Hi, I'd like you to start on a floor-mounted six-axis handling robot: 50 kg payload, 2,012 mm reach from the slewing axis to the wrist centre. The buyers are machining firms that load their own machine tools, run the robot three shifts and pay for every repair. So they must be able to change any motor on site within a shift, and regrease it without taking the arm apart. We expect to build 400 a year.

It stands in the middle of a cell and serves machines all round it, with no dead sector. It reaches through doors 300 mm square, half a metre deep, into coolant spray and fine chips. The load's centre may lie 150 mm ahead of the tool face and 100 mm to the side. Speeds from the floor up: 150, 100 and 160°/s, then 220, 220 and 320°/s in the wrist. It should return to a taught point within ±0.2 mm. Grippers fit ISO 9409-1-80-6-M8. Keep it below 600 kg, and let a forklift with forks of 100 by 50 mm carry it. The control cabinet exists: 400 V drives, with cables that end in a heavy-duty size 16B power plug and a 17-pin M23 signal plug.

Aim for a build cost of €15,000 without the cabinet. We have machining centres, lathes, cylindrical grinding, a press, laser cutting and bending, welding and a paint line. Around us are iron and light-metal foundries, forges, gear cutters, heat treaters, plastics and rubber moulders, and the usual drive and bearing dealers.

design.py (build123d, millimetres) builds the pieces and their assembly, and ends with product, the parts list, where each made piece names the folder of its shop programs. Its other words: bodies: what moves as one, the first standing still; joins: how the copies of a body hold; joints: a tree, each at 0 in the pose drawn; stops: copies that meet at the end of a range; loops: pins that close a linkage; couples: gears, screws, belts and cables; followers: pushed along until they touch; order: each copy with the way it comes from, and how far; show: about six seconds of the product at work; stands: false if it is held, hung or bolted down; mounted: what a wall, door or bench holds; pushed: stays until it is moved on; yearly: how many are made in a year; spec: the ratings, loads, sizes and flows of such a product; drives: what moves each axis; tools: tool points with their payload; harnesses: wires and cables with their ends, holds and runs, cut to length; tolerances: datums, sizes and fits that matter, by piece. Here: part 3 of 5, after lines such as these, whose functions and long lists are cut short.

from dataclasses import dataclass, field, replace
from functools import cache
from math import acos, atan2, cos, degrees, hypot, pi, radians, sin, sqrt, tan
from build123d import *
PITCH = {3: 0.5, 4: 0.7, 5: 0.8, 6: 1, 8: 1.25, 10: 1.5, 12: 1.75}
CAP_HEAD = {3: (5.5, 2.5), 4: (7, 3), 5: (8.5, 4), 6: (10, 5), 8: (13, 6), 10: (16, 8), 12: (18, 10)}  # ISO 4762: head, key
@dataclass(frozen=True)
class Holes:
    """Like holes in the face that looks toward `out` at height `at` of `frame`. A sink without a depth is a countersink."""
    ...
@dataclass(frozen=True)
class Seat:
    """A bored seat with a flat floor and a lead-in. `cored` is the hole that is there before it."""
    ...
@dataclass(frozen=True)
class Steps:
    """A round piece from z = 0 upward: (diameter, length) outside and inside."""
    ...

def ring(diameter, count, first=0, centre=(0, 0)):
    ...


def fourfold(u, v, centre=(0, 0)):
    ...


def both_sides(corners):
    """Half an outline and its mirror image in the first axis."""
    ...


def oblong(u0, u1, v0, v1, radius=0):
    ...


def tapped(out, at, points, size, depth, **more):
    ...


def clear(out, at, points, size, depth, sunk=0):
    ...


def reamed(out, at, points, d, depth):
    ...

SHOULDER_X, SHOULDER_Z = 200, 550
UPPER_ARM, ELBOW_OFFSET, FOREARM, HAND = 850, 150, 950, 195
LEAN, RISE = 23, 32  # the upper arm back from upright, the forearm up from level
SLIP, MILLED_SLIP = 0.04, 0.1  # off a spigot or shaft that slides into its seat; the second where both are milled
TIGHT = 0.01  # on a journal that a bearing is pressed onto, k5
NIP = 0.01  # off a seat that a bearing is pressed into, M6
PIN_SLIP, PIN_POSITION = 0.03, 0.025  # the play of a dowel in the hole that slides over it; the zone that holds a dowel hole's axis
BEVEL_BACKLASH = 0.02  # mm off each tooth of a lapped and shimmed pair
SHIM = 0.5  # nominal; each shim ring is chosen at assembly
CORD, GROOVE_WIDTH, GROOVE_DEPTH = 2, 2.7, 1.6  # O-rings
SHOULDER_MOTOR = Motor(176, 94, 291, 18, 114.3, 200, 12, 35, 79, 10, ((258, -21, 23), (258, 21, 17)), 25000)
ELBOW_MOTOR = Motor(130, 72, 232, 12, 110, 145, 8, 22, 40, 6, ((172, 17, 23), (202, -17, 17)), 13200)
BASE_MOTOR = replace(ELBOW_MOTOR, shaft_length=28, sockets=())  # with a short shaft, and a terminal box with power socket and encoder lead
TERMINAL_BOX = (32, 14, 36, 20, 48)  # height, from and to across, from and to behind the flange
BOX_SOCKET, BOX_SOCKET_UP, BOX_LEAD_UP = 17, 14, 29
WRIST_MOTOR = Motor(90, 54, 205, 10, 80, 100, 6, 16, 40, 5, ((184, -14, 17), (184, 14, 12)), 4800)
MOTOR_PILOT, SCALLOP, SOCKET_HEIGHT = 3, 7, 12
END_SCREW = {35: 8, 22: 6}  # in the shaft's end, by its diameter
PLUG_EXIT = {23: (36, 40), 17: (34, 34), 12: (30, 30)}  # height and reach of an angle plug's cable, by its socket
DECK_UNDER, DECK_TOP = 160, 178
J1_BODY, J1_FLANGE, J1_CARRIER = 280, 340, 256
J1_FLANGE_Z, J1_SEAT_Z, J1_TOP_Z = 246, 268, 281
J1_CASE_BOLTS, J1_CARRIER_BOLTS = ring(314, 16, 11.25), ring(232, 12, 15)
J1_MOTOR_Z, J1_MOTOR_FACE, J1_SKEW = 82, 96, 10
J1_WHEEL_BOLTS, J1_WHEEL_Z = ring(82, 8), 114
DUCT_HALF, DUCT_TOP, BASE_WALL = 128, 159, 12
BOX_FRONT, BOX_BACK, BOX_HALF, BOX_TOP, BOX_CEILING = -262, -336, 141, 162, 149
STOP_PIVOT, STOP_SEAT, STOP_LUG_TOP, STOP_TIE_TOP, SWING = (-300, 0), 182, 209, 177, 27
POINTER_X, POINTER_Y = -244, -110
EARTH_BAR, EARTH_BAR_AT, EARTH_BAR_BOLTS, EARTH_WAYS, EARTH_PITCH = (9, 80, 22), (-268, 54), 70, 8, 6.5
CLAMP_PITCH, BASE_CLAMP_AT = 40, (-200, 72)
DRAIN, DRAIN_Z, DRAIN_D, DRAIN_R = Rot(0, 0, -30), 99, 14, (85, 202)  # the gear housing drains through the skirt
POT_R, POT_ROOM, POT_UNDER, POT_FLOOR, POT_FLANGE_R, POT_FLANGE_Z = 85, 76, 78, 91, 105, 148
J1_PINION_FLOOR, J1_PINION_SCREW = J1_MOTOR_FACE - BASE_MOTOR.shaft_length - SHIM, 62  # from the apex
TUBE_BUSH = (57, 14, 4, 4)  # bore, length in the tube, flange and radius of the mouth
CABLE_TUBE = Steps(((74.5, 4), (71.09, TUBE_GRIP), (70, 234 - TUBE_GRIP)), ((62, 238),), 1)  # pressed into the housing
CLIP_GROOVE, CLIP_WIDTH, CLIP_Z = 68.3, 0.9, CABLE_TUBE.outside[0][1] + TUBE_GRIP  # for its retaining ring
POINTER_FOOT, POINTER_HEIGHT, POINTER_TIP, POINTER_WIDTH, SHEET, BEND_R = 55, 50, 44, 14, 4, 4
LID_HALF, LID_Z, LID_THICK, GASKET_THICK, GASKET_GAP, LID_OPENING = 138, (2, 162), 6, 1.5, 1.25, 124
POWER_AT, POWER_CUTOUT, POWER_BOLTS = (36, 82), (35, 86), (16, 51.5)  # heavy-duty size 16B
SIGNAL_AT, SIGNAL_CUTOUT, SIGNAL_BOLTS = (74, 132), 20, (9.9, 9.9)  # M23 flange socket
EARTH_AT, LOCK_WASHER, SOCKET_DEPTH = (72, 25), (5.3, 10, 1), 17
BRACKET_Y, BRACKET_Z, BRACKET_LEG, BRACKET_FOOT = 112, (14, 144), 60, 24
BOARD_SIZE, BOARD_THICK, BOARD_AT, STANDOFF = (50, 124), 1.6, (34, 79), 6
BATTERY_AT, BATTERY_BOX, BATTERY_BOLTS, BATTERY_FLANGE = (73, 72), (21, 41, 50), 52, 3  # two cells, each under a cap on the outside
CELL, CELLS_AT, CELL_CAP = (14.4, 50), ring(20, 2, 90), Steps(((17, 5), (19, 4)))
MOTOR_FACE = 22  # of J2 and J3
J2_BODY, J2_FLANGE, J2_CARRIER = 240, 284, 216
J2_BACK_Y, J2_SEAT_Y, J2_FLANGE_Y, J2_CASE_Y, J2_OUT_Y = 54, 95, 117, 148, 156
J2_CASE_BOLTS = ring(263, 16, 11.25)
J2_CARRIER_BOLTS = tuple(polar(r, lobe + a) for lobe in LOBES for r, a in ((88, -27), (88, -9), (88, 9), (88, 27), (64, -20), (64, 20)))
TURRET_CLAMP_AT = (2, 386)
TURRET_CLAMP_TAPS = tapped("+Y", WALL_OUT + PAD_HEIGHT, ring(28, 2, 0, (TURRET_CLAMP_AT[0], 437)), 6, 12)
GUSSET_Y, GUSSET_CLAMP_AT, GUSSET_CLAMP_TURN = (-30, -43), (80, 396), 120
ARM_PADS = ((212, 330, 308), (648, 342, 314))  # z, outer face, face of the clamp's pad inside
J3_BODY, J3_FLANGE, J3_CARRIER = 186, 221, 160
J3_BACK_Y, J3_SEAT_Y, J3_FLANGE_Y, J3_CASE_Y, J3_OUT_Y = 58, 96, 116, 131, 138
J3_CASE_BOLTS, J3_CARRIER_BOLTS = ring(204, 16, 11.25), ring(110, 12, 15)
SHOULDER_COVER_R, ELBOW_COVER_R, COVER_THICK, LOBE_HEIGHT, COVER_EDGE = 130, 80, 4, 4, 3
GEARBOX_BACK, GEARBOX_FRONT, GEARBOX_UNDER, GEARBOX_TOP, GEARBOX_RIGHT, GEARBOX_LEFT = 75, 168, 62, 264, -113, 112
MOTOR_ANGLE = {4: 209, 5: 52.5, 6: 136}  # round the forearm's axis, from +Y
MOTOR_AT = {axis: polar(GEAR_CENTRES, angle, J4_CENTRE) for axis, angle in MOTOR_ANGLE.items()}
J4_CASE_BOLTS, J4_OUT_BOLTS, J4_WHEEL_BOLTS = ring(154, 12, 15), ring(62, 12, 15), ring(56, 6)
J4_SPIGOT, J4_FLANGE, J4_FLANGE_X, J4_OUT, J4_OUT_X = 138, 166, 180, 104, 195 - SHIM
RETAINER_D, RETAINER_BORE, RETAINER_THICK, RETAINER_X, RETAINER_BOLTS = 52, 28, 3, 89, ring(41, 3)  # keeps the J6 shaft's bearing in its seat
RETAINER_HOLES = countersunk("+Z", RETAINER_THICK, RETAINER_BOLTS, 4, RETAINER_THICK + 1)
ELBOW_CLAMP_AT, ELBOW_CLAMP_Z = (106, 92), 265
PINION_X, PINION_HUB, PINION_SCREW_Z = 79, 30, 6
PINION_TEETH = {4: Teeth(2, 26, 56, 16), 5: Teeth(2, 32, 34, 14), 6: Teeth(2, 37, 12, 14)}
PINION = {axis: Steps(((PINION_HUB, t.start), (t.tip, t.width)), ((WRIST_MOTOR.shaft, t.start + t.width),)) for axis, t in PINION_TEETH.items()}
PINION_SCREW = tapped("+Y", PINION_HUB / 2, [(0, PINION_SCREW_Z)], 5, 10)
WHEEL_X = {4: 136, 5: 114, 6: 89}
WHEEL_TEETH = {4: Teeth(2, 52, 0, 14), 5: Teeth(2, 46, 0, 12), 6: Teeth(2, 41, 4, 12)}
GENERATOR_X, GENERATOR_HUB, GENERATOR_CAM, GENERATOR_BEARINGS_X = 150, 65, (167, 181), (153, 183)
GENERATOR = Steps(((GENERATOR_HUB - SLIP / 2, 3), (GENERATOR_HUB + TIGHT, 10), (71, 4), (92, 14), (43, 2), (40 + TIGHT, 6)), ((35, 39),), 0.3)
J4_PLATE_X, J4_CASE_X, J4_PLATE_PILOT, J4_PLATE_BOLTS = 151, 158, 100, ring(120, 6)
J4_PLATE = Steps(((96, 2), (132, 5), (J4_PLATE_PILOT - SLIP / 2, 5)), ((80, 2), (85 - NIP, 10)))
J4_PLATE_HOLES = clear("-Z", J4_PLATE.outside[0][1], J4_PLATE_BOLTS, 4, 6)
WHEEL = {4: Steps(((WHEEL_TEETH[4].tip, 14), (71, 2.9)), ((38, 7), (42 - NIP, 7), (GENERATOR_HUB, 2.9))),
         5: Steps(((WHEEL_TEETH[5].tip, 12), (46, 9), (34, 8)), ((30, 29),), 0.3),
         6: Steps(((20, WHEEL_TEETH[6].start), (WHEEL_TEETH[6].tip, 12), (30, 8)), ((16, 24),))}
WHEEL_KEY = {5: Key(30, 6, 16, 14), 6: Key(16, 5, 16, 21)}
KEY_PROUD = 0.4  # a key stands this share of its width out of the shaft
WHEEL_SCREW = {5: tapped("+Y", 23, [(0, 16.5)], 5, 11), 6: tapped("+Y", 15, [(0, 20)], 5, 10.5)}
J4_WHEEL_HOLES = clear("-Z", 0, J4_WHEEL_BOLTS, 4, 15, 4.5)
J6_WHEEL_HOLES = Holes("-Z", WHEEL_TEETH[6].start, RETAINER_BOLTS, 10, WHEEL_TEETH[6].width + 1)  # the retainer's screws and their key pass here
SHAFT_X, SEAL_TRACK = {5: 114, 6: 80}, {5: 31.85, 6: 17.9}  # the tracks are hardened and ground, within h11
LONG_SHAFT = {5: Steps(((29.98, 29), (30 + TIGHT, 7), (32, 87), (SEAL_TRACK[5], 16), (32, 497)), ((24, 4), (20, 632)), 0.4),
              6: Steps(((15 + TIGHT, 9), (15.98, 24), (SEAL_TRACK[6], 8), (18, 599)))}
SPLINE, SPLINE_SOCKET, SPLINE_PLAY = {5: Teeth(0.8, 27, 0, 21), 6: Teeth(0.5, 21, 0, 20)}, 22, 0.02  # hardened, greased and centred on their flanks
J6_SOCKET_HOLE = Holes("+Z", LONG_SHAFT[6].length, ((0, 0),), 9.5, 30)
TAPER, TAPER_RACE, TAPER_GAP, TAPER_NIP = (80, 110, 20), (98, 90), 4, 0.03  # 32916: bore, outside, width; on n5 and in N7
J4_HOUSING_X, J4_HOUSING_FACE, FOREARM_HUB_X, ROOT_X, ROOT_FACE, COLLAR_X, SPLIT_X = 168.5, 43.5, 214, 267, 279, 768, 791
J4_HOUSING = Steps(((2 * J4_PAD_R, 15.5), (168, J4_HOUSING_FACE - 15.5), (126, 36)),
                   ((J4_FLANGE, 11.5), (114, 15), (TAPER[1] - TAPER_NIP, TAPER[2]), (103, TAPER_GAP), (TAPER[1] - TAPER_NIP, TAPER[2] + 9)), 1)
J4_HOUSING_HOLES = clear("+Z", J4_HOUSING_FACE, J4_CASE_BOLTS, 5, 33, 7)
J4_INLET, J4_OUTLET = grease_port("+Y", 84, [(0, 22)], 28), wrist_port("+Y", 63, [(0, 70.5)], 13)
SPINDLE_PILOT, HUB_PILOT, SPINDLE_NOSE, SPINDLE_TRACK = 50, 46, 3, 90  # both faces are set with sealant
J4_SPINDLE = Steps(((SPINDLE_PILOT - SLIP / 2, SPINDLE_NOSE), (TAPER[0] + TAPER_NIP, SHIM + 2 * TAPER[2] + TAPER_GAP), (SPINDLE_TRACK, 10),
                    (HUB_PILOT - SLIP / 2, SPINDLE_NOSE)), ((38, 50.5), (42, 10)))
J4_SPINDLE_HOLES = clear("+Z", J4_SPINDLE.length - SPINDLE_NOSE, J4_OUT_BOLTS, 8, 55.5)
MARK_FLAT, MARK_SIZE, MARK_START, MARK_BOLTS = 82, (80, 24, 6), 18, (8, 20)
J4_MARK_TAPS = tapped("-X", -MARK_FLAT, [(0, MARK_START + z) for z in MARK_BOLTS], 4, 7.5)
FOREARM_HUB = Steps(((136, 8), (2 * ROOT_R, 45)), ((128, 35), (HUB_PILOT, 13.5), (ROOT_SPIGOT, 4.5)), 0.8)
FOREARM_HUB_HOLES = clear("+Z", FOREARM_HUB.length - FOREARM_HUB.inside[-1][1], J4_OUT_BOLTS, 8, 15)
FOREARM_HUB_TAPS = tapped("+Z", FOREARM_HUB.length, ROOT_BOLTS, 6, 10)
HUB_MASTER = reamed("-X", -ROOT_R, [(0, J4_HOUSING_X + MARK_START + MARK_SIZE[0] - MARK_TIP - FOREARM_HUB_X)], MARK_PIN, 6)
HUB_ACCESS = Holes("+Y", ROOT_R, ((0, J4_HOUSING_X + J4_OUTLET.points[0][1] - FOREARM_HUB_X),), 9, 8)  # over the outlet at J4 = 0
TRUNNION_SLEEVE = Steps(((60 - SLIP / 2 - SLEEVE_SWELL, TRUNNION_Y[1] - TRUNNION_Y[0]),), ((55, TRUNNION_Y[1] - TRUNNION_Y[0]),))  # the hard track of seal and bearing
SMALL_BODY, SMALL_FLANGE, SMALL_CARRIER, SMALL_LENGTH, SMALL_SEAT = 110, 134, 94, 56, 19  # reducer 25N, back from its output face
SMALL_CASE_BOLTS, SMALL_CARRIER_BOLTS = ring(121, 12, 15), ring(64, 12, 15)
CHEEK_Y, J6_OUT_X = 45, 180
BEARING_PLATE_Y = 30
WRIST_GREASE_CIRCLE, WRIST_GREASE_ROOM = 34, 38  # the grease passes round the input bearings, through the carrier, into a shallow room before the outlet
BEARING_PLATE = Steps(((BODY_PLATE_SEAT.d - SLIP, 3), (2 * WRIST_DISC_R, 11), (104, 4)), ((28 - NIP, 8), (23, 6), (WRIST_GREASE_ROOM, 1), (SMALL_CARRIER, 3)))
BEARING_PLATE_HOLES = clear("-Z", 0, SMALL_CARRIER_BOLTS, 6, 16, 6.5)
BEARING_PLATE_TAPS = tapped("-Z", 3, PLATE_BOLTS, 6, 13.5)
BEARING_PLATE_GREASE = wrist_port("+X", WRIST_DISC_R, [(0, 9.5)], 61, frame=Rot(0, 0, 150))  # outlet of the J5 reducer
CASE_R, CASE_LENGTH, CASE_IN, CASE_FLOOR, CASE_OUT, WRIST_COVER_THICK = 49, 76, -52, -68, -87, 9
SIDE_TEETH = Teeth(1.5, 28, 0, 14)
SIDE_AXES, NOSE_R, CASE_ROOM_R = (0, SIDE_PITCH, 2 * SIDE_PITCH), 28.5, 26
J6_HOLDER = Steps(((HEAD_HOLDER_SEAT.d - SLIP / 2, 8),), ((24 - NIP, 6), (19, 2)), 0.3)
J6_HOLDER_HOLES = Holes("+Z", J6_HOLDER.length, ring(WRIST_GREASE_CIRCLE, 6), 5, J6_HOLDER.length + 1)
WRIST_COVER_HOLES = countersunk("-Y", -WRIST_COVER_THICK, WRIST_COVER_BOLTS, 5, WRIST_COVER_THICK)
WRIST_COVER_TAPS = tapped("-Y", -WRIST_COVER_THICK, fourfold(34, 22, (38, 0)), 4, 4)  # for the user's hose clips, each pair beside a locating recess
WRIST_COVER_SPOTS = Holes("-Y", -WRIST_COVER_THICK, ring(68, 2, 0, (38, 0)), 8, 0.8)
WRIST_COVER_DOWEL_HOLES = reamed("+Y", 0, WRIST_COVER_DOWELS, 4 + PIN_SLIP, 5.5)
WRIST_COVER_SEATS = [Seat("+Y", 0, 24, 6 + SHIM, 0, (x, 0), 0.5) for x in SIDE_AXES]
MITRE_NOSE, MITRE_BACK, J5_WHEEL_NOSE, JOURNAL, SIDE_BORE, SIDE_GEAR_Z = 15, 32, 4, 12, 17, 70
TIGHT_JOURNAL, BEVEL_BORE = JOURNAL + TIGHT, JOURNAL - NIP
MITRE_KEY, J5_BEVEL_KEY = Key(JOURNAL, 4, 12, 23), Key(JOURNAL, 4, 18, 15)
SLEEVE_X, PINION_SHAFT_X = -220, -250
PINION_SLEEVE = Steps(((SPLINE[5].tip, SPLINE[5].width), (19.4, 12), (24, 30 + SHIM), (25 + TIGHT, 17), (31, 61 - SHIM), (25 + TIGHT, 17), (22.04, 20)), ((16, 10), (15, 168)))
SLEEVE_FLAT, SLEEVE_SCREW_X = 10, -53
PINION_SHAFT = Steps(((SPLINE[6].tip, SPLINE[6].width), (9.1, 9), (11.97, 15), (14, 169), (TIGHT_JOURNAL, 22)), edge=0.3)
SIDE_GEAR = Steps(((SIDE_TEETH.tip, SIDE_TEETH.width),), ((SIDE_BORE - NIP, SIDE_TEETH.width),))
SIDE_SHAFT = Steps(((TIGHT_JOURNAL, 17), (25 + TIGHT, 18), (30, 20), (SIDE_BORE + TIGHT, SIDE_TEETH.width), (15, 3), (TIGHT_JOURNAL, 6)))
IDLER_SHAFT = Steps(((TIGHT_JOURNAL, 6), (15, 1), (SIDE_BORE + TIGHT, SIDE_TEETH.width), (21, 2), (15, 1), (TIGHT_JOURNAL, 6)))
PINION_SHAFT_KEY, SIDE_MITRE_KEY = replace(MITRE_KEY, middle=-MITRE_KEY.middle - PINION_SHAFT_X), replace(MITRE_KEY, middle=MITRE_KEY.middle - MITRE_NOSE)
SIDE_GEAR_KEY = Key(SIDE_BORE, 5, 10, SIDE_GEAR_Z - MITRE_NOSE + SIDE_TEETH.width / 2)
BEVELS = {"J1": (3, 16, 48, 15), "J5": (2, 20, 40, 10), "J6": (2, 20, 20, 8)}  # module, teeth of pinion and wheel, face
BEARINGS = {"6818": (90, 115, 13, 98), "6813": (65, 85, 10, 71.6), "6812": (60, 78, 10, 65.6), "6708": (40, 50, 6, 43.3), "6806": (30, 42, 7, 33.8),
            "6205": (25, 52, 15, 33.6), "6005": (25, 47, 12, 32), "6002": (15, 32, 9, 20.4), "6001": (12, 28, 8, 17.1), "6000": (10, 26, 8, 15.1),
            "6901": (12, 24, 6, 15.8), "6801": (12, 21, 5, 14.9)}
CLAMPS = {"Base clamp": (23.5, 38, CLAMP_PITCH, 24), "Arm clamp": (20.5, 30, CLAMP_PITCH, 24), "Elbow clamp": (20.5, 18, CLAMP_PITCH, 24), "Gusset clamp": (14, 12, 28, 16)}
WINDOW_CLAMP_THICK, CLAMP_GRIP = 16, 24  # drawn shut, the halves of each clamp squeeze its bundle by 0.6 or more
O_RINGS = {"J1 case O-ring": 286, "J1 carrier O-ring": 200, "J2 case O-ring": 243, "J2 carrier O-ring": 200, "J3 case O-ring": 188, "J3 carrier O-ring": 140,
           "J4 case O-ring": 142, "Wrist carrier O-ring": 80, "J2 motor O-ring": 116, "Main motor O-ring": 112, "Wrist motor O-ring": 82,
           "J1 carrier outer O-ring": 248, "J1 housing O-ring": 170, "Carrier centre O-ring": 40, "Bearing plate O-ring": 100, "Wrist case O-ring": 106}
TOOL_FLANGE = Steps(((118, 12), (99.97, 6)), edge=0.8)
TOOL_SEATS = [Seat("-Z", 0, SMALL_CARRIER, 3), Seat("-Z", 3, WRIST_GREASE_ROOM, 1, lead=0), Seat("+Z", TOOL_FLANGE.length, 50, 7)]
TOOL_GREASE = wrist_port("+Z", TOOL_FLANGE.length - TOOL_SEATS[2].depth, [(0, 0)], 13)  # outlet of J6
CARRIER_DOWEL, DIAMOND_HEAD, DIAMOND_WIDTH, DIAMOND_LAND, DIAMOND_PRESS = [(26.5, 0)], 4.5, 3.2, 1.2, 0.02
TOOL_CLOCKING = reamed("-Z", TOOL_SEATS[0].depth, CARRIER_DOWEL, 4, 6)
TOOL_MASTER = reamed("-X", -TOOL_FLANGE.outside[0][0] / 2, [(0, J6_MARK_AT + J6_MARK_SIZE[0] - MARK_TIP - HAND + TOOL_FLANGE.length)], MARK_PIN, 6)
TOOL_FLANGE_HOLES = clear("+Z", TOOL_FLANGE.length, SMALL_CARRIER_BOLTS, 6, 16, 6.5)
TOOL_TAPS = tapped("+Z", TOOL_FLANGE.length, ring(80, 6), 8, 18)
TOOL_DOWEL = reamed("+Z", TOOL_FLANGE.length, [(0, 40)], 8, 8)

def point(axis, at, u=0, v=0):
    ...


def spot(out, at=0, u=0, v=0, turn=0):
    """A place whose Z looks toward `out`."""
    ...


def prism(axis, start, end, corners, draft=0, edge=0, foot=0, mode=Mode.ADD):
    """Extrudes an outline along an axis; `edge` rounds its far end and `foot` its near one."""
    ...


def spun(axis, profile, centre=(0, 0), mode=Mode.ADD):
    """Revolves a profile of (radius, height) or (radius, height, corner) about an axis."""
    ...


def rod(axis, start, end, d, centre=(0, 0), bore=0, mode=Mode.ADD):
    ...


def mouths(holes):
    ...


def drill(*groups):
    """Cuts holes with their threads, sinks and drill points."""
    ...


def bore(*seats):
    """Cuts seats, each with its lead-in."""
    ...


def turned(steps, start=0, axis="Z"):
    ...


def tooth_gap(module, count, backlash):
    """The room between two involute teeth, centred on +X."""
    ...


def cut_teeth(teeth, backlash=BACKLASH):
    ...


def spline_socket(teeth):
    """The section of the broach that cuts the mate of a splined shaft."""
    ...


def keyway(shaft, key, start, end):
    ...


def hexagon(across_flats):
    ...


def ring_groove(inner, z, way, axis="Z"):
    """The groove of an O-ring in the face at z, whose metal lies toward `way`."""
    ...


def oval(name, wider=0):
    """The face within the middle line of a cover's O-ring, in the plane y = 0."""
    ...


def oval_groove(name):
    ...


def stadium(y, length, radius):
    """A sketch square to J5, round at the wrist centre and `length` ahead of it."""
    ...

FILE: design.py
def make_wrist_cover():
    with BuildPart() as cover:
        extrude(stadium(0, CASE_LENGTH, CASE_R), WRIST_COVER_THICK)
        fillet(cover.faces().sort_by(Axis.Y)[0].edges(), COVER_EDGE)
        oval_groove("Wrist cover O-ring")
        bore(*WRIST_COVER_SEATS)
        for at in WRIST_COVER_SPOTS.points:
            rod("Y", -WRIST_COVER_THICK, WRIST_COVER_SPOTS.depth - WRIST_COVER_THICK, WRIST_COVER_SPOTS.d, at, mode=Mode.SUBTRACT)
        drill(WRIST_COVER_HOLES, WRIST_COVER_DOWEL_HOLES, WRIST_COVER_TAPS)
    return cover.part


# ================================================================ turned pieces
def make_cable_tube():
    with BuildPart() as tube:
        turned(CABLE_TUBE)
        rod("Z", CLIP_Z, CLIP_Z + CLIP_WIDTH, 80, bore=CLIP_GROOVE, mode=Mode.SUBTRACT)
    return tube.part


def make_j4_housing():
    with BuildPart() as housing:
        turned(J4_HOUSING)
        prism("Z", J4_HOUSING.outside[0][1], J4_HOUSING_FACE, oblong(-100, -MARK_FLAT, -30, 30), mode=Mode.SUBTRACT)
        drill(J4_HOUSING_HOLES, J4_MARK_TAPS, J4_INLET, J4_OUTLET)
    return housing.part


def make_j4_spindle():
    with BuildPart() as spindle:
        turned(J4_SPINDLE)
        drill(J4_SPINDLE_HOLES)
    return spindle.part


def make_j4_bearing_plate():
    with BuildPart() as plate:
        turned(J4_PLATE)
        drill(J4_PLATE_HOLES)
    return plate.part


def make_trunnion_sleeve():
    with BuildPart() as sleeve:
        turned(TRUNNION_SLEEVE)
    return sleeve.part


def make_j6_bearing_retainer():
    with BuildPart() as retainer:
        rod("Z", 0, RETAINER_THICK, RETAINER_D, bore=RETAINER_BORE)
        drill(RETAINER_HOLES)
    return retainer.part


def make_j6_bearing_holder():
    with BuildPart() as holder:
        turned(J6_HOLDER)
        drill(J6_HOLDER_HOLES)
    return holder.part


def make_forearm_hub():
    with BuildPart() as hub:
        turned(FOREARM_HUB)
        drill(FOREARM_HUB_HOLES, FOREARM_HUB_TAPS, HUB_MASTER, HUB_ACCESS)
    return hub.part


def make_j5_bearing_plate():
    with BuildPart() as plate:
        turned(BEARING_PLATE)
        ring_groove(O_RINGS["Bearing plate O-ring"], BEARING_PLATE_TAPS.at, 1)
        drill(BEARING_PLATE_HOLES, BEARING_PLATE_TAPS, BEARING_PLATE_GREASE)
    return plate.part


def make_tool_flange():
    with BuildPart() as flange:
        turned(TOOL_FLANGE)
        bore(*TOOL_SEATS)
        drill(TOOL_FLANGE_HOLES, TOOL_TAPS, TOOL_DOWEL, TOOL_GREASE, TOOL_CLOCKING, TOOL_MASTER)
    return flange.part


def key_seat(key):
    """The floor of a key's seat in its shaft."""
    return spot("+X", key.shaft / 2 - (1 - KEY_PROUD) * key.width, 0, key.middle, turn=90)


def make_key(key):
    with BuildPart() as part:
        with BuildSketch():
            SlotOverall(key.length, key.width)
        extrude(amount=key.width)
    return part.part


def cut_key_seats(*keys):
    add([key_seat(key) * make_key(key) for key in keys], mode=Mode.SUBTRACT)


def long_shaft(axis):
    length = LONG_SHAFT[axis].length
    with BuildPart() as shaft:
        turned(LONG_SHAFT[axis])
        cut_key_seats(WHEEL_KEY[axis])
        if axis == 6:
            drill(J6_SOCKET_HOLE)
        prism("Z", length - SPLINE_SOCKET, length, spline_socket(SPLINE[axis]), mode=Mode.SUBTRACT)
    return shaft.part


def make_j5_drive_tube():
    return long_shaft(5)


def make_j6_drive_shaft():
    return long_shaft(6)


def make_j5_pinion_sleeve():
    with BuildPart() as sleeve:
        turned(PINION_SLEEVE)
        cut_teeth(SPLINE[5], 0)
        z = SLEEVE_SCREW_X - SLEEVE_X
        prism("Z", z - 4, z + 4, oblong(SLEEVE_FLAT, 15, -10, 10), mode=Mode.SUBTRACT)  # flat for the set screw
    return sleeve.part


def make_j6_pinion_shaft():
    with BuildPart() as shaft:
        turned(PINION_SHAFT)
        cut_teeth(SPLINE[6], 0)
        cut_key_seats(PINION_SHAFT_KEY)
    return shaft.part


def make_side_gear_shaft():
    with BuildPart() as shaft:
        turned(SIDE_SHAFT)
        cut_key_seats(SIDE_MITRE_KEY, SIDE_GEAR_KEY)
    return shaft.part


def make_idler_shaft():
    with BuildPart() as shaft:
        turned(IDLER_SHAFT)
    return shaft.part


# ================================================================ bought units
def make_motor_case(m):
    half, flat = m.square / 2, m.flat / 2
    hollow = (half + flat) / 2 - SCALLOP / sqrt(2)
    with BuildPart() as case:
        with BuildSketch(Plane.XY.offset(-m.flange)):
            with BuildLine():
                for angle in (0, 90, 180, 270):
                    a, b, c, d = (Vector(p).rotate(Axis.Z, angle) for p in ((half, -flat), (half, flat), (hollow, hollow), (flat, half)))
                    Line(a, b)
                    ThreePointArc(b, c, d)
            make_face()
        extrude(amount=m.flange - m.length)
        chamfer(case.faces().sort_by(Axis.Z)[0].edges(), 2)
        prism("Z", 0, -m.flange, oblong(-half, half, -half, half, m.screw))
        rod("Z", 0, MOTOR_PILOT, m.pilot - SLIP)
        rod("Z", -m.flange, 8 - m.length, 0.88 * m.square, mode=Mode.SUBTRACT)
        rod("Z", -m.flange, MOTOR_PILOT, m.shaft + 0.1, mode=Mode.SUBTRACT)
        ring_groove(round(m.pilot + CORD), 0, -1)
        drill(clear("-Z", -m.flange, ring(m.circle, 4, 45), m.screw, m.flange + 1), Holes("-Z", -m.length, ((0, -12), (0, 12)), m.screw, 3))
        for back, across, d in m.sockets:
            rod("X", half - 1, half + SOCKET_HEIGHT, d, (across, -back))
        if not m.sockets:
            height, v0, v1, z0, z1 = TERMINAL_BOX
            prism("X", half - 1, half + height, oblong(v0, v1, -z0, -z1, 3))
            rod("Z", -z1, -z1 - SOCKET_HEIGHT, BOX_SOCKET, (half + BOX_SOCKET_UP, (v0 + v1) / 2))
    return case.part


def make_motor_stator(m):
    with BuildPart() as stator:
        rod("Z", -m.flange - 20, -0.55 * m.length, 0.88 * m.square, bore=0.52 * m.square)
        rod("Z", -m.flange - 4, -0.55 * m.length - 16, 0.78 * m.square, bore=0.58 * m.square)
    return stator.part


def make_motor_rotor(m):
    with BuildPart() as rotor:
        spun("Z", [(0, -0.84 * m.length), (m.shaft / 2 - 0.01, -0.84 * m.length), (m.shaft / 2 - 0.01, m.shaft_length - 1), (m.shaft / 2 - 1, m.shaft_length), (0, m.shaft_length)])
        rod("Z", -m.flange - 0.05, 0.05 - 0.66 * m.length, m.shaft + 8)
        rod("Z", -m.flange - 20, -0.55 * m.length, 0.52 * m.square - 1.5)
        prism("Z", 8, m.shaft_length - 3, oblong(0, m.shaft / 2 + KEY_PROUD * m.key, 0.01 - m.key / 2, m.key / 2 - 0.01))
        if m.shaft in END_SCREW:
            drill(tapped("+Z", m.shaft_length, [(0, 0)], END_SCREW[m.shaft], 19))
    return rotor.part


def make_motor_brake(m):
    with BuildPart() as brake:
        rod("Z", -0.66 * m.length, -0.72 * m.length, 0.74 * m.square, bore=m.shaft + 0.1)
        rod("Z", -0.72 * m.length, -0.8 * m.length, 0.88 * m.square, bore=m.shaft + 0.1)
    return brake.part


def make_motor_encoder(m):
    with BuildPart() as encoder:
        rod("Z", -0.8 * m.length, 8 - m.length, 0.5 * m.square)
        rod("Z", -0.8 * m.length, -0.85 * m.length, m.shaft + 0.1, mode=Mode.SUBTRACT)
    return encoder.part


def make_angle_plug(d):
    """A screwed circular plug whose cable leaves along +X."""
    height, reach = PLUG_EXIT[d]
    r = d / 2
    with BuildPart() as plug:
        spun("Z", [(r, 2), (r + 2.5, 2, 1), (r + 2.5, SOCKET_HEIGHT + 2, 1), (r + 1, SOCKET_HEIGHT + 2), (r + 1, height + r + 2, 1.5), (0, height + r + 2), (0, SOCKET_HEIGHT), (r, SOCKET_HEIGHT)])
        spun("X", [(0, 0), (r - 1, 0), (r - 1, reach - 12), (r + 0.5, reach - 12), (r + 0.5, reach, 2), (0, reach)], (0, height))
    return plug.part


def reducer_rib(axis, carrier, rib, play=0, mode=Mode.ADD):
    rod(axis, rib[0] - play, rib[1] + play, carrier + 2, bore=carrier - 12 - 2 * play, mode=mode)


J1_RIB, J2_RIB, J3_RIB, SMALL_RIB = (215, 260), (76, 120), (72, 106), (-46, -22)
J1_CARRIER_TAPS, J1_GEAR_TAPS = tapped("-Z", DECK_TOP, J1_CARRIER_BOLTS, 12, 21), tapped("-Z", J1_WHEEL_Z, J1_WHEEL_BOLTS, 5, 12)
J2_CARRIER_TAPS, J3_CARRIER_TAPS = tapped("+Y", J2_OUT_Y, J2_CARRIER_BOLTS, 12, 21), tapped("+Y", J3_OUT_Y, J3_CARRIER_BOLTS, 10, 20)
J4_OUT_TAPS, J4_GENERATOR_TAPS = tapped("+X", J4_OUT_X, J4_OUT_BOLTS, 8, 14), tapped("-X", GENERATOR_X, J4_WHEEL_BOLTS, 4, 9)
J4_PLATE_TAPS = tapped("-X", J4_CASE_X, J4_PLATE_BOLTS, 4, 9)
SMALL_CARRIER_TAPS = tapped("+Z", 0, SMALL_CARRIER_BOLTS, 6, 14)
SMALL_RING_Z = -25


def make_j1_reducer_case():
    inner, body, flange = J1_CARRIER / 2 + 0.05, (J1_BODY - SLIP) / 2, J1_FLANGE / 2
    with BuildPart() as case:
        spun("Z", [(inner, 186), (body, 186, 2), (body, J1_FLANGE_Z), (flange, J1_FLANGE_Z), (flange, J1_SEAT_Z, 1), (body, J1_SEAT_Z), (body, J1_TOP_Z, 2),
                   (body - 7, J1_TOP_Z), (body - 7, J1_TOP_Z + 5, 2), (41.05, J1_TOP_Z + 5), (41.05, J1_TOP_Z), (inner, J1_TOP_Z)])
        reducer_rib("Z", J1_CARRIER, J1_RIB)
        ring_groove(O_RINGS["J1 case O-ring"], J1_SEAT_Z, -1)
        drill(clear("-Z", J1_FLANGE_Z, J1_CASE_BOLTS, 12, 23), Holes("+Z", J1_TOP_Z + 5, ring(200, 4), 12, 6))  # bolts and grease
    return case.part


def make_j1_reducer_carrier():
    r = (J1_CARRIER - SLIP) / 2
    with BuildPart() as carrier:
        spun("Z", [(50.1, DECK_TOP), (r, DECK_TOP, 1), (r, J1_TOP_Z - 1), (41.5, J1_TOP_Z - 1), (41.5, 210.1), (50.1, 210.1)])
        reducer_rib("Z", J1_CARRIER, J1_RIB, 0.05, Mode.SUBTRACT)
        ring_groove(O_RINGS["J1 carrier O-ring"], DECK_TOP, 1)
        ring_groove(O_RINGS["J1 carrier outer O-ring"], DECK_TOP, 1)
        drill(J1_CARRIER_TAPS)
    return carrier.part


def make_j1_centre_gear():
    with BuildPart() as gear:
        turned(Steps(((90 - SLIP, 51), (90 + TIGHT, 13), (97, 2), (100, 30), (82, 76)), ((74, 172),)), J1_WHEEL_Z)
        drill(J1_GEAR_TAPS)
    return gear.part

def make_j2_reducer_case():
    inner, body, flange = J2_CARRIER / 2 + 0.05, (J2_BODY - SLIP) / 2, J2_FLANGE / 2
    with BuildPart() as case:
        spun("Y", [(inner, J2_BACK_Y), (body - 7, J2_BACK_Y, 2), (body - 7, 72), (body, 72, 1), (body, J2_SEAT_Y), (flange, J2_SEAT_Y), (flange, J2_FLANGE_Y, 1),
                   (body, J2_FLANGE_Y), (body, J2_CASE_Y, 1), (inner, J2_CASE_Y)])
        reducer_rib("Y", J2_CARRIER, J2_RIB)
        ring_groove(O_RINGS["J2 case O-ring"], J2_SEAT_Y, 1, "Y")
        drill(clear("+Y", J2_FLANGE_Y, J2_CASE_BOLTS, 12, 23))
    return case.part


def make_j2_reducer_carrier():
    r = (J2_CARRIER - SLIP) / 2
    with BuildPart() as carrier:
        spun("Y", [(28, J2_BACK_Y), (r, J2_BACK_Y), (r, J2_OUT_Y, 1), (15, J2_OUT_Y), (15, 108), (28, 108)])
        reducer_rib("Y", J2_CARRIER, J2_RIB, 0.05, Mode.SUBTRACT)
        ring_groove(O_RINGS["J2 carrier O-ring"], J2_OUT_Y, -1, "Y")
        ring_groove(O_RINGS["Carrier centre O-ring"], J2_OUT_Y, -1, "Y")
        drill(J2_CARRIER_TAPS)
    return carrier.part


def make_j3_reducer_case():
    inner, body, flange = J3_CARRIER / 2 + 0.05, (J3_BODY - SLIP) / 2, J3_FLANGE / 2
    with BuildPart() as case:
        spun("Y", [(inner, J3_BACK_Y), (body - 7, J3_BACK_Y, 2), (body - 7, 82), (body, 82, 1), (body, J3_SEAT_Y), (flange, J3_SEAT_Y, 1), (flange, J3_FLANGE_Y),
                   (body - 1, J3_FLANGE_Y), (body - 1, J3_CASE_Y, 1), (inner, J3_CASE_Y)])
        reducer_rib("Y", J3_CARRIER, J3_RIB)
        ring_groove(O_RINGS["J3 case O-ring"], J3_SEAT_Y, 1, "Y")
        drill(clear("+Y", J3_FLANGE_Y, J3_CASE_BOLTS, 10, 21))
    return case.part


def make_j3_reducer_carrier():
    r = (J3_CARRIER - SLIP) / 2
    with BuildPart() as carrier:
        spun("Y", [(20, J3_BACK_Y), (r, J3_BACK_Y), (r, J3_OUT_Y, 1), (11.5, J3_OUT_Y), (11.5, 70), (20, 70)])
        reducer_rib("Y", J3_CARRIER, J3_RIB, 0.05, Mode.SUBTRACT)
        ring_groove(O_RINGS["J3 carrier O-ring"], J3_OUT_Y, -1, "Y")
        ring_groove(O_RINGS["Carrier centre O-ring"], J3_OUT_Y, -1, "Y")
        drill(J3_CARRIER_TAPS)
    return carrier.part


def make_input_gear(m, steps, screw_seat):
    """The reducer's own input gear, bored and keyed for its motor; z as on the motor."""
    with BuildPart() as gear:
        turned(steps, 7)
        rod("Z", 0, m.shaft_length, m.shaft, mode=Mode.SUBTRACT)
        keyway(m.shaft, m.key, 0, m.shaft_length)
        top = 7 + steps.length
        drill(clear("+Z", top, [(0, 0)], END_SCREW[m.shaft], top - m.shaft_length, top - screw_seat))
    return gear.part


def make_j4_reducer_case():
    inner, spigot, flange, web = J4_OUT / 2 + 0.5, (J4_SPIGOT - SLIP) / 2, (J4_FLANGE - SLIP) / 2, GENERATOR_CAM[0] - 1
    with BuildPart() as case:
        spun("X", [(40, J4_CASE_X), (spigot, J4_CASE_X, 1), (spigot, GEARBOX_FRONT), (flange, GEARBOX_FRONT), (flange, J4_FLANGE_X, 1), (inner, J4_FLANGE_X), (inner, web), (40, web)])
        bore(Seat("-X", J4_CASE_X, J4_PLATE_PILOT, J4_PLATE.outside[-1][1] + 0.1, lead=0.5))
        ring_groove(O_RINGS["J4 case O-ring"], GEARBOX_FRONT, 1, "X")
        ring_groove(O_RINGS["J4 case O-ring"], J4_FLANGE_X, -1, "X")
        drill(clear("+X", J4_FLANGE_X, J4_CASE_BOLTS, 5, 13), J4_PLATE_TAPS)
    return case.part


def make_j4_reducer_output():
    start, end = GENERATOR_CAM[0], GENERATOR_CAM[1] + 0.5
    with BuildPart() as output:
        spun("X", [(46.1, start), ((J4_OUT - SLIP) / 2, start), ((J4_OUT - SLIP) / 2, J4_OUT_X, 1), (0, J4_OUT_X), (0, end), (46.1, end)])
        bore(Seat("+X", J4_OUT_X, SPINDLE_PILOT, J4_OUT_X - start, lead=0.5))
        drill(J4_OUT_TAPS)
    return output.part


def make_j4_wave_generator():
    with BuildPart() as generator:
        turned(GENERATOR, GENERATOR_X, "X")
        drill(J4_GENERATOR_TAPS)
    return generator.part


def make_wrist_reducer_case():
    inner, body, flange = SMALL_CARRIER / 2 + 0.05, (SMALL_BODY - SLIP) / 2, SMALL_FLANGE / 2
    with BuildPart() as case:
        spun("Z", [(inner, 3 - SMALL_LENGTH), (8.05, 3 - SMALL_LENGTH), (8.05, -SMALL_LENGTH), (body, -SMALL_LENGTH, 1),
                   (body, -SMALL_SEAT), (flange, -SMALL_SEAT), (flange, -4), (inner, -4)])
        reducer_rib("Z", SMALL_CARRIER, SMALL_RIB)
        rod("Z", SMALL_RING_Z - GROOVE_WIDTH / 2, SMALL_RING_Z + GROOVE_WIDTH / 2, SMALL_BODY + 2, bore=SMALL_BODY - 2 * GROOVE_DEPTH, mode=Mode.SUBTRACT)
        drill(clear("+Z", -4, SMALL_CASE_BOLTS, 5, 15.5, 5.5), Holes("-Z", -SMALL_LENGTH, ring(WRIST_GREASE_CIRCLE, 8), 9, 4))  # bolts and grease
    return case.part


def make_wrist_reducer_carrier():
    r = (SMALL_CARRIER - SLIP) / 2
    with BuildPart() as carrier:
        spun("Z", [(8.05, 3.5 - SMALL_LENGTH), (r, 3.5 - SMALL_LENGTH), (r, 0, 0.8), (8.05, 0), (8.05, -17.9), (11.1, -17.9), (11.1, -38.1), (8.05, -38.1)])
        reducer_rib("Z", SMALL_CARRIER, SMALL_RIB, 0.05, Mode.SUBTRACT)
        ring_groove(O_RINGS["Wrist carrier O-ring"], 0, -1)
        ring_groove(O_RINGS["Carrier centre O-ring"], 0, -1)
        bore(Seat("+Z", 0, BEARINGS["6000"][1] - NIP, BEARINGS["6000"][2], lead=0.5))
        drill(SMALL_CARRIER_TAPS, reamed("+Z", 0, CARRIER_DOWEL, 4, 6), Holes("+Z", 0, ring(WRIST_GREASE_CIRCLE, 8), 3.5, SMALL_LENGTH))
    return carrier.part


def make_input_shaft(steps, start, key):
    """The input shaft of a wrist reducer, from the apex of its bevel gear."""
    with BuildPart() as shaft:
        turned(steps, start)
        cut_key_seats(key)
    return shaft.part


def make_motor_pinion(axis):
    with BuildPart() as pinion:
        turned(PINION[axis])
        keyway(WRIST_MOTOR.shaft, WRIST_MOTOR.key, 0, PINION[axis].length)
        drill(PINION_SCREW)
        cut_teeth(PINION_TEETH[axis])
    return pinion.part


def make_j4_wheel():
    with BuildPart() as wheel:
        turned(WHEEL[4])
        drill(J4_WHEEL_HOLES)
        cut_teeth(WHEEL_TEETH[4])
    return wheel.part


def make_keyed_wheel(axis):
    with BuildPart() as wheel:
        turned(WHEEL[axis])
        keyway(WHEEL_KEY[axis].shaft, WHEEL_KEY[axis].width, 0, WHEEL[axis].length)
        drill(WHEEL_SCREW[axis])
        if axis == 6:
            drill(replace(J6_WHEEL_HOLES, frame=Rot(0, 0, -WHEEL_TURN[axis])))
        cut_teeth(WHEEL_TEETH[axis])
    return wheel.part


def make_side_gear(key=None):
    with BuildPart() as gear:
        turned(SIDE_GEAR)
        if key:
            keyway(key.shaft, key.width, 0, SIDE_GEAR.length)
        cut_teeth(SIDE_TEETH)
    return gear.part


def bevel_gear(module, count, mate, face, body):
    """Straight bevel teeth with their apex at the origin; `body` runs from the toe through the bore round to the heel."""
    cone, distance = atan2(count, mate), module * hypot(count, mate) / 2
    toe = 1 - face / distance

    def on_cone(height, share):
        return share * (distance * sin(cone) + height * module * cos(cone)), share * (distance * cos(cone) - height * module * sin(cone))

    spun("Z", [on_cone(-2.2, 1), on_cone(1, 1), on_cone(1, toe), on_cone(-1.4, toe), *body])
    ends = [Plane((0, 0, share * distance / cos(cone)), x_dir=(cos(cone), 0, -sin(cone)), z_dir=(sin(cone), 0, cos(cone)))
            * tooth_gap(share * module, count / cos(cone), share * BEVEL_BACKLASH).outer_wire() for share in (toe - 0.05, 1.05)]
    gap = Solid.make_loft(ends, ruled=True)
    add([Rot(0, 0, 360 * (k + 0.5) / count) * gap for k in range(count)], clean=False, mode=Mode.SUBTRACT)


J5_PINION_TAP = tapped("+X", 16, [(0, -SLEEVE_SCREW_X)], 5, 7)


def make_j1_bevel_pinion():
    r = BASE_MOTOR.shaft / 2
    with BuildPart() as pinion:
        bevel_gear(*BEVELS["J1"], [(5.5, 59), (5.5, J1_PINION_SCREW), (3.3, J1_PINION_SCREW), (3.3, J1_PINION_FLOOR), (r, J1_PINION_FLOOR), (r, 90), (19, 90), (19, 76)])
        keyway(BASE_MOTOR.shaft, BASE_MOTOR.key, J1_PINION_FLOOR + 2, 91)
    return pinion.part


def make_j1_bevel_wheel():
    module, pinion, wheel, face = BEVELS["J1"]
    seat = J1_WHEEL_Z - J1_MOTOR_Z
    with BuildPart() as gear:
        bevel_gear(module, wheel, pinion, face, [(50, seat - 10), (37, seat - 10), (37, seat - SHIM), (45, seat - SHIM), (45, seat + 4), (62, seat + 4)])
        drill(clear("-Z", seat - 10, J1_WHEEL_BOLTS, 5, 10.5))
    return gear.part


def make_j5_bevel_pinion():
    with BuildPart() as pinion:
        bevel_gear(*BEVELS["J5"], [(10.5 - NIP / 2, MITRE_BACK), (10.5 - NIP / 2, 37), (9, 37), (9, 42), (11, 42), (11, 62), (16, 62), (16, 43)])
        drill(J5_PINION_TAP)
    return pinion.part


def make_j5_bevel_wheel():
    (module, pinion, wheel, face), r = BEVELS["J5"], BEVEL_BORE / 2
    with BuildPart() as gear:
        bevel_gear(module, wheel, pinion, face, [(27, 23), (12, 23), (12, J5_WHEEL_NOSE), (r, J5_WHEEL_NOSE), (r, BEARING_PLATE_Y - 0.4), (r + 0.4, BEARING_PLATE_Y),
                                                 (8.5, BEARING_PLATE_Y), (8.5, 29), (34, 29)])
        keyway(JOURNAL, J5_BEVEL_KEY.width, 0, BEARING_PLATE_Y)
    return gear.part


def make_mitre_gear():
    r = BEVEL_BORE / 2
    with BuildPart() as gear:
        bevel_gear(*BEVELS["J6"], [(r, 16), (r, MITRE_BACK - 0.4), (r + 0.4, MITRE_BACK), (7.4, MITRE_BACK), (7.4, 31), (12, 31), (12, 23.5)])
        keyway(JOURNAL, MITRE_KEY.width, 0, MITRE_BACK)
    return gear.part


def make_ring(bore_d, outside, width):
    with BuildPart() as part:
        turned(Steps(((outside, width),), ((bore_d, width),), 0.3))
    return part.part


def bearing_ring(bore_d, outside, width, race, play):
    with BuildPart() as part:
        add(make_ring(bore_d, outside, width))
        rod("Z", 0.3 * width - play, 0.7 * width + play, race + 1, bore=race - 0.2 * width - 2 * play, mode=Mode.SUBTRACT if play else Mode.ADD)
    return part.part


def make_inner_ring(size):
    bore_d, _, width, race = BEARINGS[size]
    return bearing_ring(bore_d, race, width, race, 0.05)


def make_outer_ring(size):
    _, outside, width, race = BEARINGS[size]
    return bearing_ring(race + 0.1, outside, width, race, 0)


def make_taper_ring(seat, play):
    """The cone with its rollers, or the cup; the cone's wide face is z = 0."""
    with BuildPart() as part:
        spun("Z", [(seat / 2, 0, 1), (TAPER_RACE[0] / 2 + play, 0), (TAPER_RACE[1] / 2 + play, TAPER[2]), (seat / 2, TAPER[2], 1)])
    return part.part


def make_lip_seal(shaft, outside, width):
    r, rim = shaft / 2, outside / 2
    wall = min(2.5, (rim - r) / 3)
    with BuildPart() as seal:
        spun("Z", [(r + 0.4 * wall, 0), (rim, 0), (rim, width), (rim - wall, width), (rim - wall, wall), (r + 1.4 * wall, wall), (r + 1.2 * wall, width - 0.8 * wall),
                   (r + 0.4 * wall, width - 0.8 * wall), (r - 0.2, width - 1.6 * wall)])
    return seal.part


def make_o_ring(inner):
    with BuildPart() as o_ring:
        Torus((inner + CORD) / 2, CORD / 2)
    return o_ring.part


def make_oval_ring(name):
    path = oval(name).outer_wire()
    with BuildPart() as o_ring:
        with BuildSketch(Plane(path @ 0, z_dir=path % 0)):
            Circle(CORD / 2)
        sweep(path=path)
    return o_ring.part


def make_shim(bore_d, outside):
    with BuildPart() as shim:
        rod("Z", 0, SHIM, outside - 0.1, bore=bore_d + 0.1)
    return shim.part


def make_tube_bush():
    """Keeps the harness off the cable tube, whose end is z = 0."""
    bore_d, length, flange, mouth = TUBE_BUSH
    r, rim = CABLE_TUBE.inside[0][0] / 2, CABLE_TUBE.outside[-1][0] / 2
    with BuildPart() as bush:
        spun("Z", [(r - 1.2, -length, 0.5), (r + 0.02, -length, 0.5), (r + 0.02, 0), (rim, 0), (rim, flange, 2), (bore_d / 2, flange, mouth)])
    return bush.part


DRAIN_LENGTH = DRAIN_R[1] - DRAIN_R[0]


def make_drain_pipe():
    with BuildPart() as pipe:
        turned(Steps(((10, 8), (DRAIN_D, DRAIN_LENGTH)), ((6, DRAIN_LENGTH - 3), (10, 11))), -8)
        prism("Z", DRAIN_LENGTH - 20, DRAIN_LENGTH, hexagon(6.1), mode=Mode.SUBTRACT)
    return pipe.part


def make_tube_ring():
    with BuildPart() as clip:
        rod("Z", 0, CLIP_WIDTH - 0.1, 76, bore=CLIP_GROOVE)
        prism("Z", 0, CLIP_WIDTH, oblong(0, 45, -3, 3), mode=Mode.SUBTRACT)
    return clip.part


@cache
def make_screw(standard, d, length):
    head, key = CAP_HEAD[d]
    tip = [(0, -length), (d / 2 - 0.5, -length), (d / 2, 0.5 - length)]
    with BuildPart() as screw:
        if standard == "ISO4762":
            top = d
            spun("Z", [*tip, (d / 2, 0), (head / 2, 0), (head / 2, 0.9 * d), (head / 2 - 0.1 * d, d), (0, d)])
        elif standard == "ISO10642":
            top, key = 0, 0.62 * d
            spun("Z", [*tip, (d / 2, -0.62 * d), (1.12 * d, 0), (0, 0)])
        else:
            top, key = 0, d / 2
            spun("Z", [*tip, (d / 2, 0), (0, 0)])
        prism("Z", top, top - 0.5 * d, hexagon(key), mode=Mode.SUBTRACT)
    return screw.part


def make_grease_plug():
    with BuildPart() as plug:
        turned(Steps(((10, 10),)), -8)
        prism("Z", 2, -3, hexagon(5), mode=Mode.SUBTRACT)
    return plug.part


def make_wrist_plug():
    with BuildPart() as plug:
        turned(Steps(((6, 6),)), -6)
        prism("Z", 0, -3, hexagon(3), mode=Mode.SUBTRACT)
    return plug.part


def make_pin(d, length):
    with BuildPart() as pin:
        turned(Steps(((d, length),), edge=0.1 * d))
    return pin.part


def make_diamond_pin(d, length):
    """Its head, from z = 0 upward, bears on two lands toward +Y and -Y."""
    land = DIAMOND_LAND / 2, sqrt((d - PIN_SLIP) ** 2 - DIAMOND_LAND ** 2) / 2
    with BuildPart() as pin:
        add(make_pin(d + DIAMOND_PRESS, length))
        rod("Z", 0, DIAMOND_HEAD, 2 * d, bore=d - PIN_SLIP, mode=Mode.SUBTRACT)
        for side in (1, -1):
            relief = both_sides([(DIAMOND_WIDTH / 2, 0), land, (land[0], d), (d, d)])
            prism("Z", 0, DIAMOND_HEAD, [(side * u, v) for u, v in relief], mode=Mode.SUBTRACT)
    return pin.part


BUFFER_STUD = 10


def make_buffer(d, height, stud):
    with BuildPart() as buffer:
        spun("Z", [(0, -BUFFER_STUD), (stud / 2, -BUFFER_STUD), (stud / 2, 0), (d / 2, 0), (d / 2, height, 2), (0, height)])
    return buffer.part


def clamp_inserts(bore_d, height, pitch, _):
    return tapped("-Z", height, ring(pitch, 2), 6, bore_d / 2 + 5)


def make_clamp_half(bore_d, height, pitch, width, cap=False, inserts=False):
    """The foot or the cap of a block clamp on z = 0, its bore along Y. Screws from behind the wall draw a cap with inserts."""
    half, top = pitch / 2 + 7, height + bore_d / 2 + 5
    with BuildPart() as clamp:
        prism("Z", 0, top, oblong(-half, half, -width / 2, width / 2, 4), edge=1)
        spun("Y", [(0, -width / 2), (bore_d / 2 + 2, -width / 2), (bore_d / 2, 4 - width / 2), (bore_d / 2, width / 2 - 4), (bore_d / 2 + 2, width / 2), (0, width / 2)],
             (0, height), Mode.SUBTRACT)
        split(bisect_by=Plane.XY.offset(height), keep=Keep.TOP if cap else Keep.BOTTOM)
        drill(clamp_inserts(bore_d, height, pitch, width) if inserts else clear("+Z", top, ring(pitch, 2), 6, top + 1, cap * (top - CLAMP_GRIP)))
    return clamp.part


WINDOW_CLAMP_HALF, WINDOW_CAP = 23, 16
WINDOW_INSERTS = tapped("-X", 0, ring(34, 2, 90, (WINDOW_CLAMP_THICK / 2, 0)), 5, 10)


def make_window_clamp(cap=False):
    """A flat clamp that hangs from two screws, or the cap on its side; their bore lies along Y through the origin."""
    bolts, half = [(u - TURRET_CLAMP_AT[0], v - TURRET_CLAMP_AT[1]) for u, v in TURRET_CLAMP_TAPS.points], WINDOW_CLAMP_HALF
    top = bolts[0][1] + 9
    with BuildPart() as clamp:
        if cap:
            prism("Y", 0, WINDOW_CLAMP_THICK, oblong(-WINDOW_CAP, 0, -half, half, 2), edge=1)
            drill(clear("-X", -WINDOW_CAP, WINDOW_INSERTS.points, 5, WINDOW_CAP))
        else:
            prism("Y", 0, WINDOW_CLAMP_THICK, [(0, -half, 2), (16, -half, 4), (half + 1, top, 4), (-half - 1, top, 4), (-half - 1, top - 18, 4), (0, half + 3, 4)], edge=1)
            drill(clear("+Y", WINDOW_CLAMP_THICK, bolts, 6, WINDOW_CLAMP_THICK + 1), WINDOW_INSERTS)
        rod("Y", 0, WINDOW_CLAMP_THICK, CLAMPS["Arm clamp"][0], mode=Mode.SUBTRACT)
    return clamp.part


def make_earth_bar():
    """Its two feet stand on z = 0; the wires go into its top, and their clamping screws into its side."""
    width, length, height = EARTH_BAR
    ways = [EARTH_PITCH * (k - (EARTH_WAYS - 1) / 2) for k in range(EARTH_WAYS)]
    with BuildPart() as bar:
        prism("Z", 0, height, oblong(-width / 2, width / 2, -length / 2, length / 2))
        prism("Z", 0, height - width, oblong(-width, width, EARTH_BAR_BOLTS - length / 2, length / 2 - EARTH_BAR_BOLTS), mode=Mode.SUBTRACT)
        for y in ways:
            rod("X", -width / 2, -width / 2 - 3, 5, (y, height - width / 2))
        drill(clear("+Z", height, ring(EARTH_BAR_BOLTS, 2, 90), 5, height + 1), Holes("+Z", height, tuple((0, y) for y in ways), 3.5, height + 1))
    return bar.part


CELL_MOUTH = BATTERY_BOX[2] - 2 - CELL[1] - CELL_CAP.outside[0][1]


def make_battery_box():
    """A flanged holder for two cells; the panel's outer face is z = 0, inside is +Z."""
    width, length, depth = BATTERY_BOX
    with BuildPart() as box:
        prism("Z", CELL_MOUTH, depth, oblong(-width / 2, width / 2, -length / 2, length / 2, 4))
        prism("Z", 0, -BATTERY_FLANGE, oblong(-13, 13, -BATTERY_BOLTS / 2 - 5, BATTERY_BOLTS / 2 + 5, 4))
        for at in CELLS_AT:
            rod("Z", CELL_MOUTH, depth - 2, CELL[0] + 0.4, at, mode=Mode.SUBTRACT)
            rod("Z", CELL_MOUTH, CELL_MOUTH + 6, CELL_CAP.outside[0][0], at, mode=Mode.SUBTRACT)
        drill(clear("-Z", -BATTERY_FLANGE, ring(BATTERY_BOLTS, 2, 90), 3, BATTERY_FLANGE + 1))
    return box.part


def make_battery_cap():
    with BuildPart() as cap:
        turned(CELL_CAP)
        prism("Z", CELL_CAP.length, CELL_CAP.length - 2, oblong(-7, 7, -1, 1), mode=Mode.SUBTRACT)
    return cap.part


def make_backup_cell():
    with BuildPart() as cell:
        turned(Steps(((CELL[0], CELL[1] - 1.5), (5, 1.5))))
    return cell.part


def make_standoff():
    with BuildPart() as standoff:
        prism("Z", 0, STANDOFF, hexagon(5.5))
        rod("Z", 0, -4, 3)
        rod("Z", STANDOFF, 1, 3, mode=Mode.SUBTRACT)
    return standoff.part


def make_power_socket():
    """Heavy-duty bulkhead housing, size 16B, with its insert; the panel's outer face is z = 0, inside is +Z."""
    with BuildPart() as socket:
        prism("Z", 0, -4, oblong(-21.5, 21.5, -56.5, 56.5, 4))
        prism("Z", -4, -24, oblong(-20, 20, -46, 46, 4))
        prism("Z", -12, -24, oblong(-17, 17, -43, 43, 2), mode=Mode.SUBTRACT)
        prism("Z", 0, SOCKET_DEPTH, oblong(-17, 17, -42, 42, 2))
        drill(clear("-Z", -4, fourfold(*POWER_BOLTS), 4, 5))
    return socket.part


def make_signal_socket():
    with BuildPart() as socket:
        prism("Z", 0, -3, oblong(-13, 13, -13, 13, 2))
        spun("Z", [(0, SOCKET_DEPTH), (9.7, SOCKET_DEPTH), (9.7, -9), (11, -9), (11, -22), (9, -22), (9, -10), (0, -10)])
        drill(clear("-Z", -3, fourfold(*SIGNAL_BOLTS), 3, 4))
    return socket.part


# ================================================================ where the copies stand
FLOOR = Location()
TURRET = Pos(SHOULDER_X, 0, SHOULDER_Z)
ARM = TURRET * Rot(0, -LEAN, 0)
ARM_TOP = ARM * Pos(0, 0, UPPER_ARM)
ELBOW = ARM_TOP * Rot(0, LEAN - RISE, 0)
FORE = ELBOW * Pos(0, 0, ELBOW_OFFSET)
WRIST = FORE * Pos(FOREARM, 0, 0)
POT = Rot(0, 0, J1_SKEW)
LID = spot("+X", BOX_BACK - GASKET_GAP - LID_THICK)
BRACKET = LID * Pos(0, 0, LID_THICK)
BATTERY = LID * Pos(*BATTERY_AT)
BAR = spot("-Z", BOX_CEILING - LOCK_WASHER[2], *EARTH_BAR_AT)
BOARD = spot("-Y", BRACKET_Y - SHEET - STANDOFF, BOX_BACK - GASKET_GAP + BOARD_AT[0], BOARD_AT[1])
J4_MARK = FORE * spot("-Y", -MARK_FLAT, J4_HOUSING_X + MARK_START)
J5_REDUCER, J6_REDUCER = WRIST * spot("-Y", CHEEK_Y), WRIST * spot("+X", J6_OUT_X)
HALF_TOOTH = 180 / BEVELS["J6"][1]
WHEEL_TURN = {4: 0, 5: -HALF_TOOTH, 6: -HALF_TOOTH}
WRIST_AXES = (4, 5, 6)


def pinion_turn(axis):
    """The angle at which a motor's pinion stands in mesh with its wheel."""
    way, wheel, pinion = MOTOR_ANGLE[axis], WHEEL_TEETH[axis].count, PINION_TEETH[axis].count
    return way + 180 + (180 + (way - WHEEL_TURN[axis]) * wheel) / pinion


MOTORS = {1: BASE_MOTOR, 2: SHOULDER_MOTOR, 3: ELBOW_MOTOR, 4: WRIST_MOTOR, 5: WRIST_MOTOR, 6: WRIST_MOTOR}
MOTOR = {1: POT * spot("+X", -J1_MOTOR_FACE, 0, J1_MOTOR_Z), 2: TURRET * spot("+Y", MOTOR_FACE, turn=90), 3: ELBOW * spot("+Y", MOTOR_FACE, turn=90),
         **{k: ELBOW * spot("+X", GEARBOX_BACK, *MOTOR_AT[k], turn=0 if k == 5 else 180) for k in WRIST_AXES}}
MOTOR_BODY = {1: "base", 2: "turret", 3: "elbow", 4: "elbow", 5: "elbow", 6: "elbow"}
ROTOR = {**MOTOR, **{k: ELBOW * spot("+X", GEARBOX_BACK, *MOTOR_AT[k], turn=pinion_turn(k)) for k in WRIST_AXES}}
PINION_AT = {k: ROTOR[k] * Pos(0, 0, PINION_X - GEARBOX_BACK) for k in WRIST_AXES}
WHEEL_AT = {k: FORE * spot("+X", WHEEL_X[k], turn=WHEEL_TURN[k]) for k in WRIST_AXES}
SHAFT_AT = {k: FORE * spot("+X", SHAFT_X[k], turn=WHEEL_TURN[k]) for k in (5, 6)}
PLUG_TURN = {2: 90, 3: 90, 4: 90, 5: 50, 6: 90}
PLUGS = {k: [MOTOR[k] * spot("+X", MOTORS[k].square / 2, across, -back, turn=turn) for back, across, _ in MOTORS[k].sockets] for k, turn in PLUG_TURN.items()}
J1_PINION, J1_WHEEL = POT * spot("-X", 0, 0, J1_MOTOR_Z), Rot(0, 0, J1_SKEW + 180 / BEVELS["J1"][2])
NECK_BEVEL, J5_BEVEL, J6_BEVEL = WRIST * spot("-X", turn=HALF_TOOTH), WRIST * spot("+Y"), WRIST * spot("+X", SIDE_AXES[2], turn=HALF_TOOTH)
SIDE = [WRIST * spot("-Y", 0, x) for x in SIDE_AXES]
SIDE_BODIES = ("J6 side gear", "J6 idler", "J6 cross shaft")
BASE_CLAMP = spot("-Y", DUCT_HALF - BASE_WALL, *BASE_CLAMP_AT, turn=90)
GUSSET_CLAMP = spot("-Y", GUSSET_Y[1], *GUSSET_CLAMP_AT, turn=GUSSET_CLAMP_TURN)
WINDOW_CLAMP = Pos(point("Y", TURRET_CLAMP_TAPS.at, *TURRET_CLAMP_AT))
ARM_CLAMPS = [ARM * spot("-Y", inside, 0, z) for z, _, inside in ARM_PADS]
ELBOW_CLAMP = ELBOW * spot("+Z", ELBOW_CLAMP_Z, *ELBOW_CLAMP_AT)

ORANGE, GREY, BLACK = "#f9502a paint", "#5c5e60 paint", "blackened steel"
IRON, CAST_ALUMINIUM, ALUMINIUM, GEAR_STEEL = "ductile iron", "aluminium A356", "aluminium 6061-T6", "case-hardening steel 16MnCr5"
STEEL_PLATE = "structural steel S355"
PIECES, COPIES, SCREWS = {}, {}, {}


def on(body, *places):
    return [(body, place) for place in places]


def made(name, material, finish, copies):
    PIECES[name] = {"folder": name.lower().replace(" ", "_"), "material": material, "finish": finish}
    COPIES[name] = copies


def bought(name, what, copies, **more):
    PIECES[name] = {"bought": what, **more}
    COPIES[name] = copies


def heads(frame, holes, lift=0):
    """Where screw heads bear: in the sinks of the holes, or `lift` above their face."""
    return [frame * place * Pos(0, 0, lift - holes.sink_depth) for place in mouths(holes)]


def screws(name, d, length, copies, standard="ISO4762"):
    SCREWS[name] = (standard, d, length)
    bought(name, f"{standard} M{d}x{length}", copies, finish=BLACK)


def thread(male, d, start, end, pitch=None):
    return {"male": male, "d": d, "pitch": pitch or PITCH[d], "from": list(start), "to": list(end)}


def threads(holes):
    return [thread(False, holes.thread, mouth.position, (mouth * Pos(0, 0, -holes.thread_depth)).position) for mouth in heads(FLOOR, holes)]


def places(name):
    return [place for _, place in COPIES[name]]


def every(*names):
    return [f"{name}-{k + 1}" for name in names for k in range(len(COPIES[name]))]


made("Base", IRON, ORANGE, on("base", FLOOR))
made("J1 gear housing", CAST_ALUMINIUM, "aluminium", on("base", POT))
made("Cable tube", "steel C45", "steel", on("base", Pos(0, 0, POT_UNDER - CABLE_TUBE.outside[0][1])))
made("Connector lid", STEEL_PLATE, ORANGE, on("base", LID))

made("Lid gasket", "rubber NBR", "black rubber", on("base", spot("+X", BOX_BACK - (GASKET_GAP + GASKET_THICK) / 2)))
made("Board bracket", STEEL_PLATE, "zinc steel", on("base", BRACKET))
made("Encoder board", "FR4", "green plastic", on("base", BOARD))
made("J1 zero pointer", STEEL_PLATE, ORANGE, on("base", Pos(POINTER_X, POINTER_Y, STOP_LUG_TOP)))
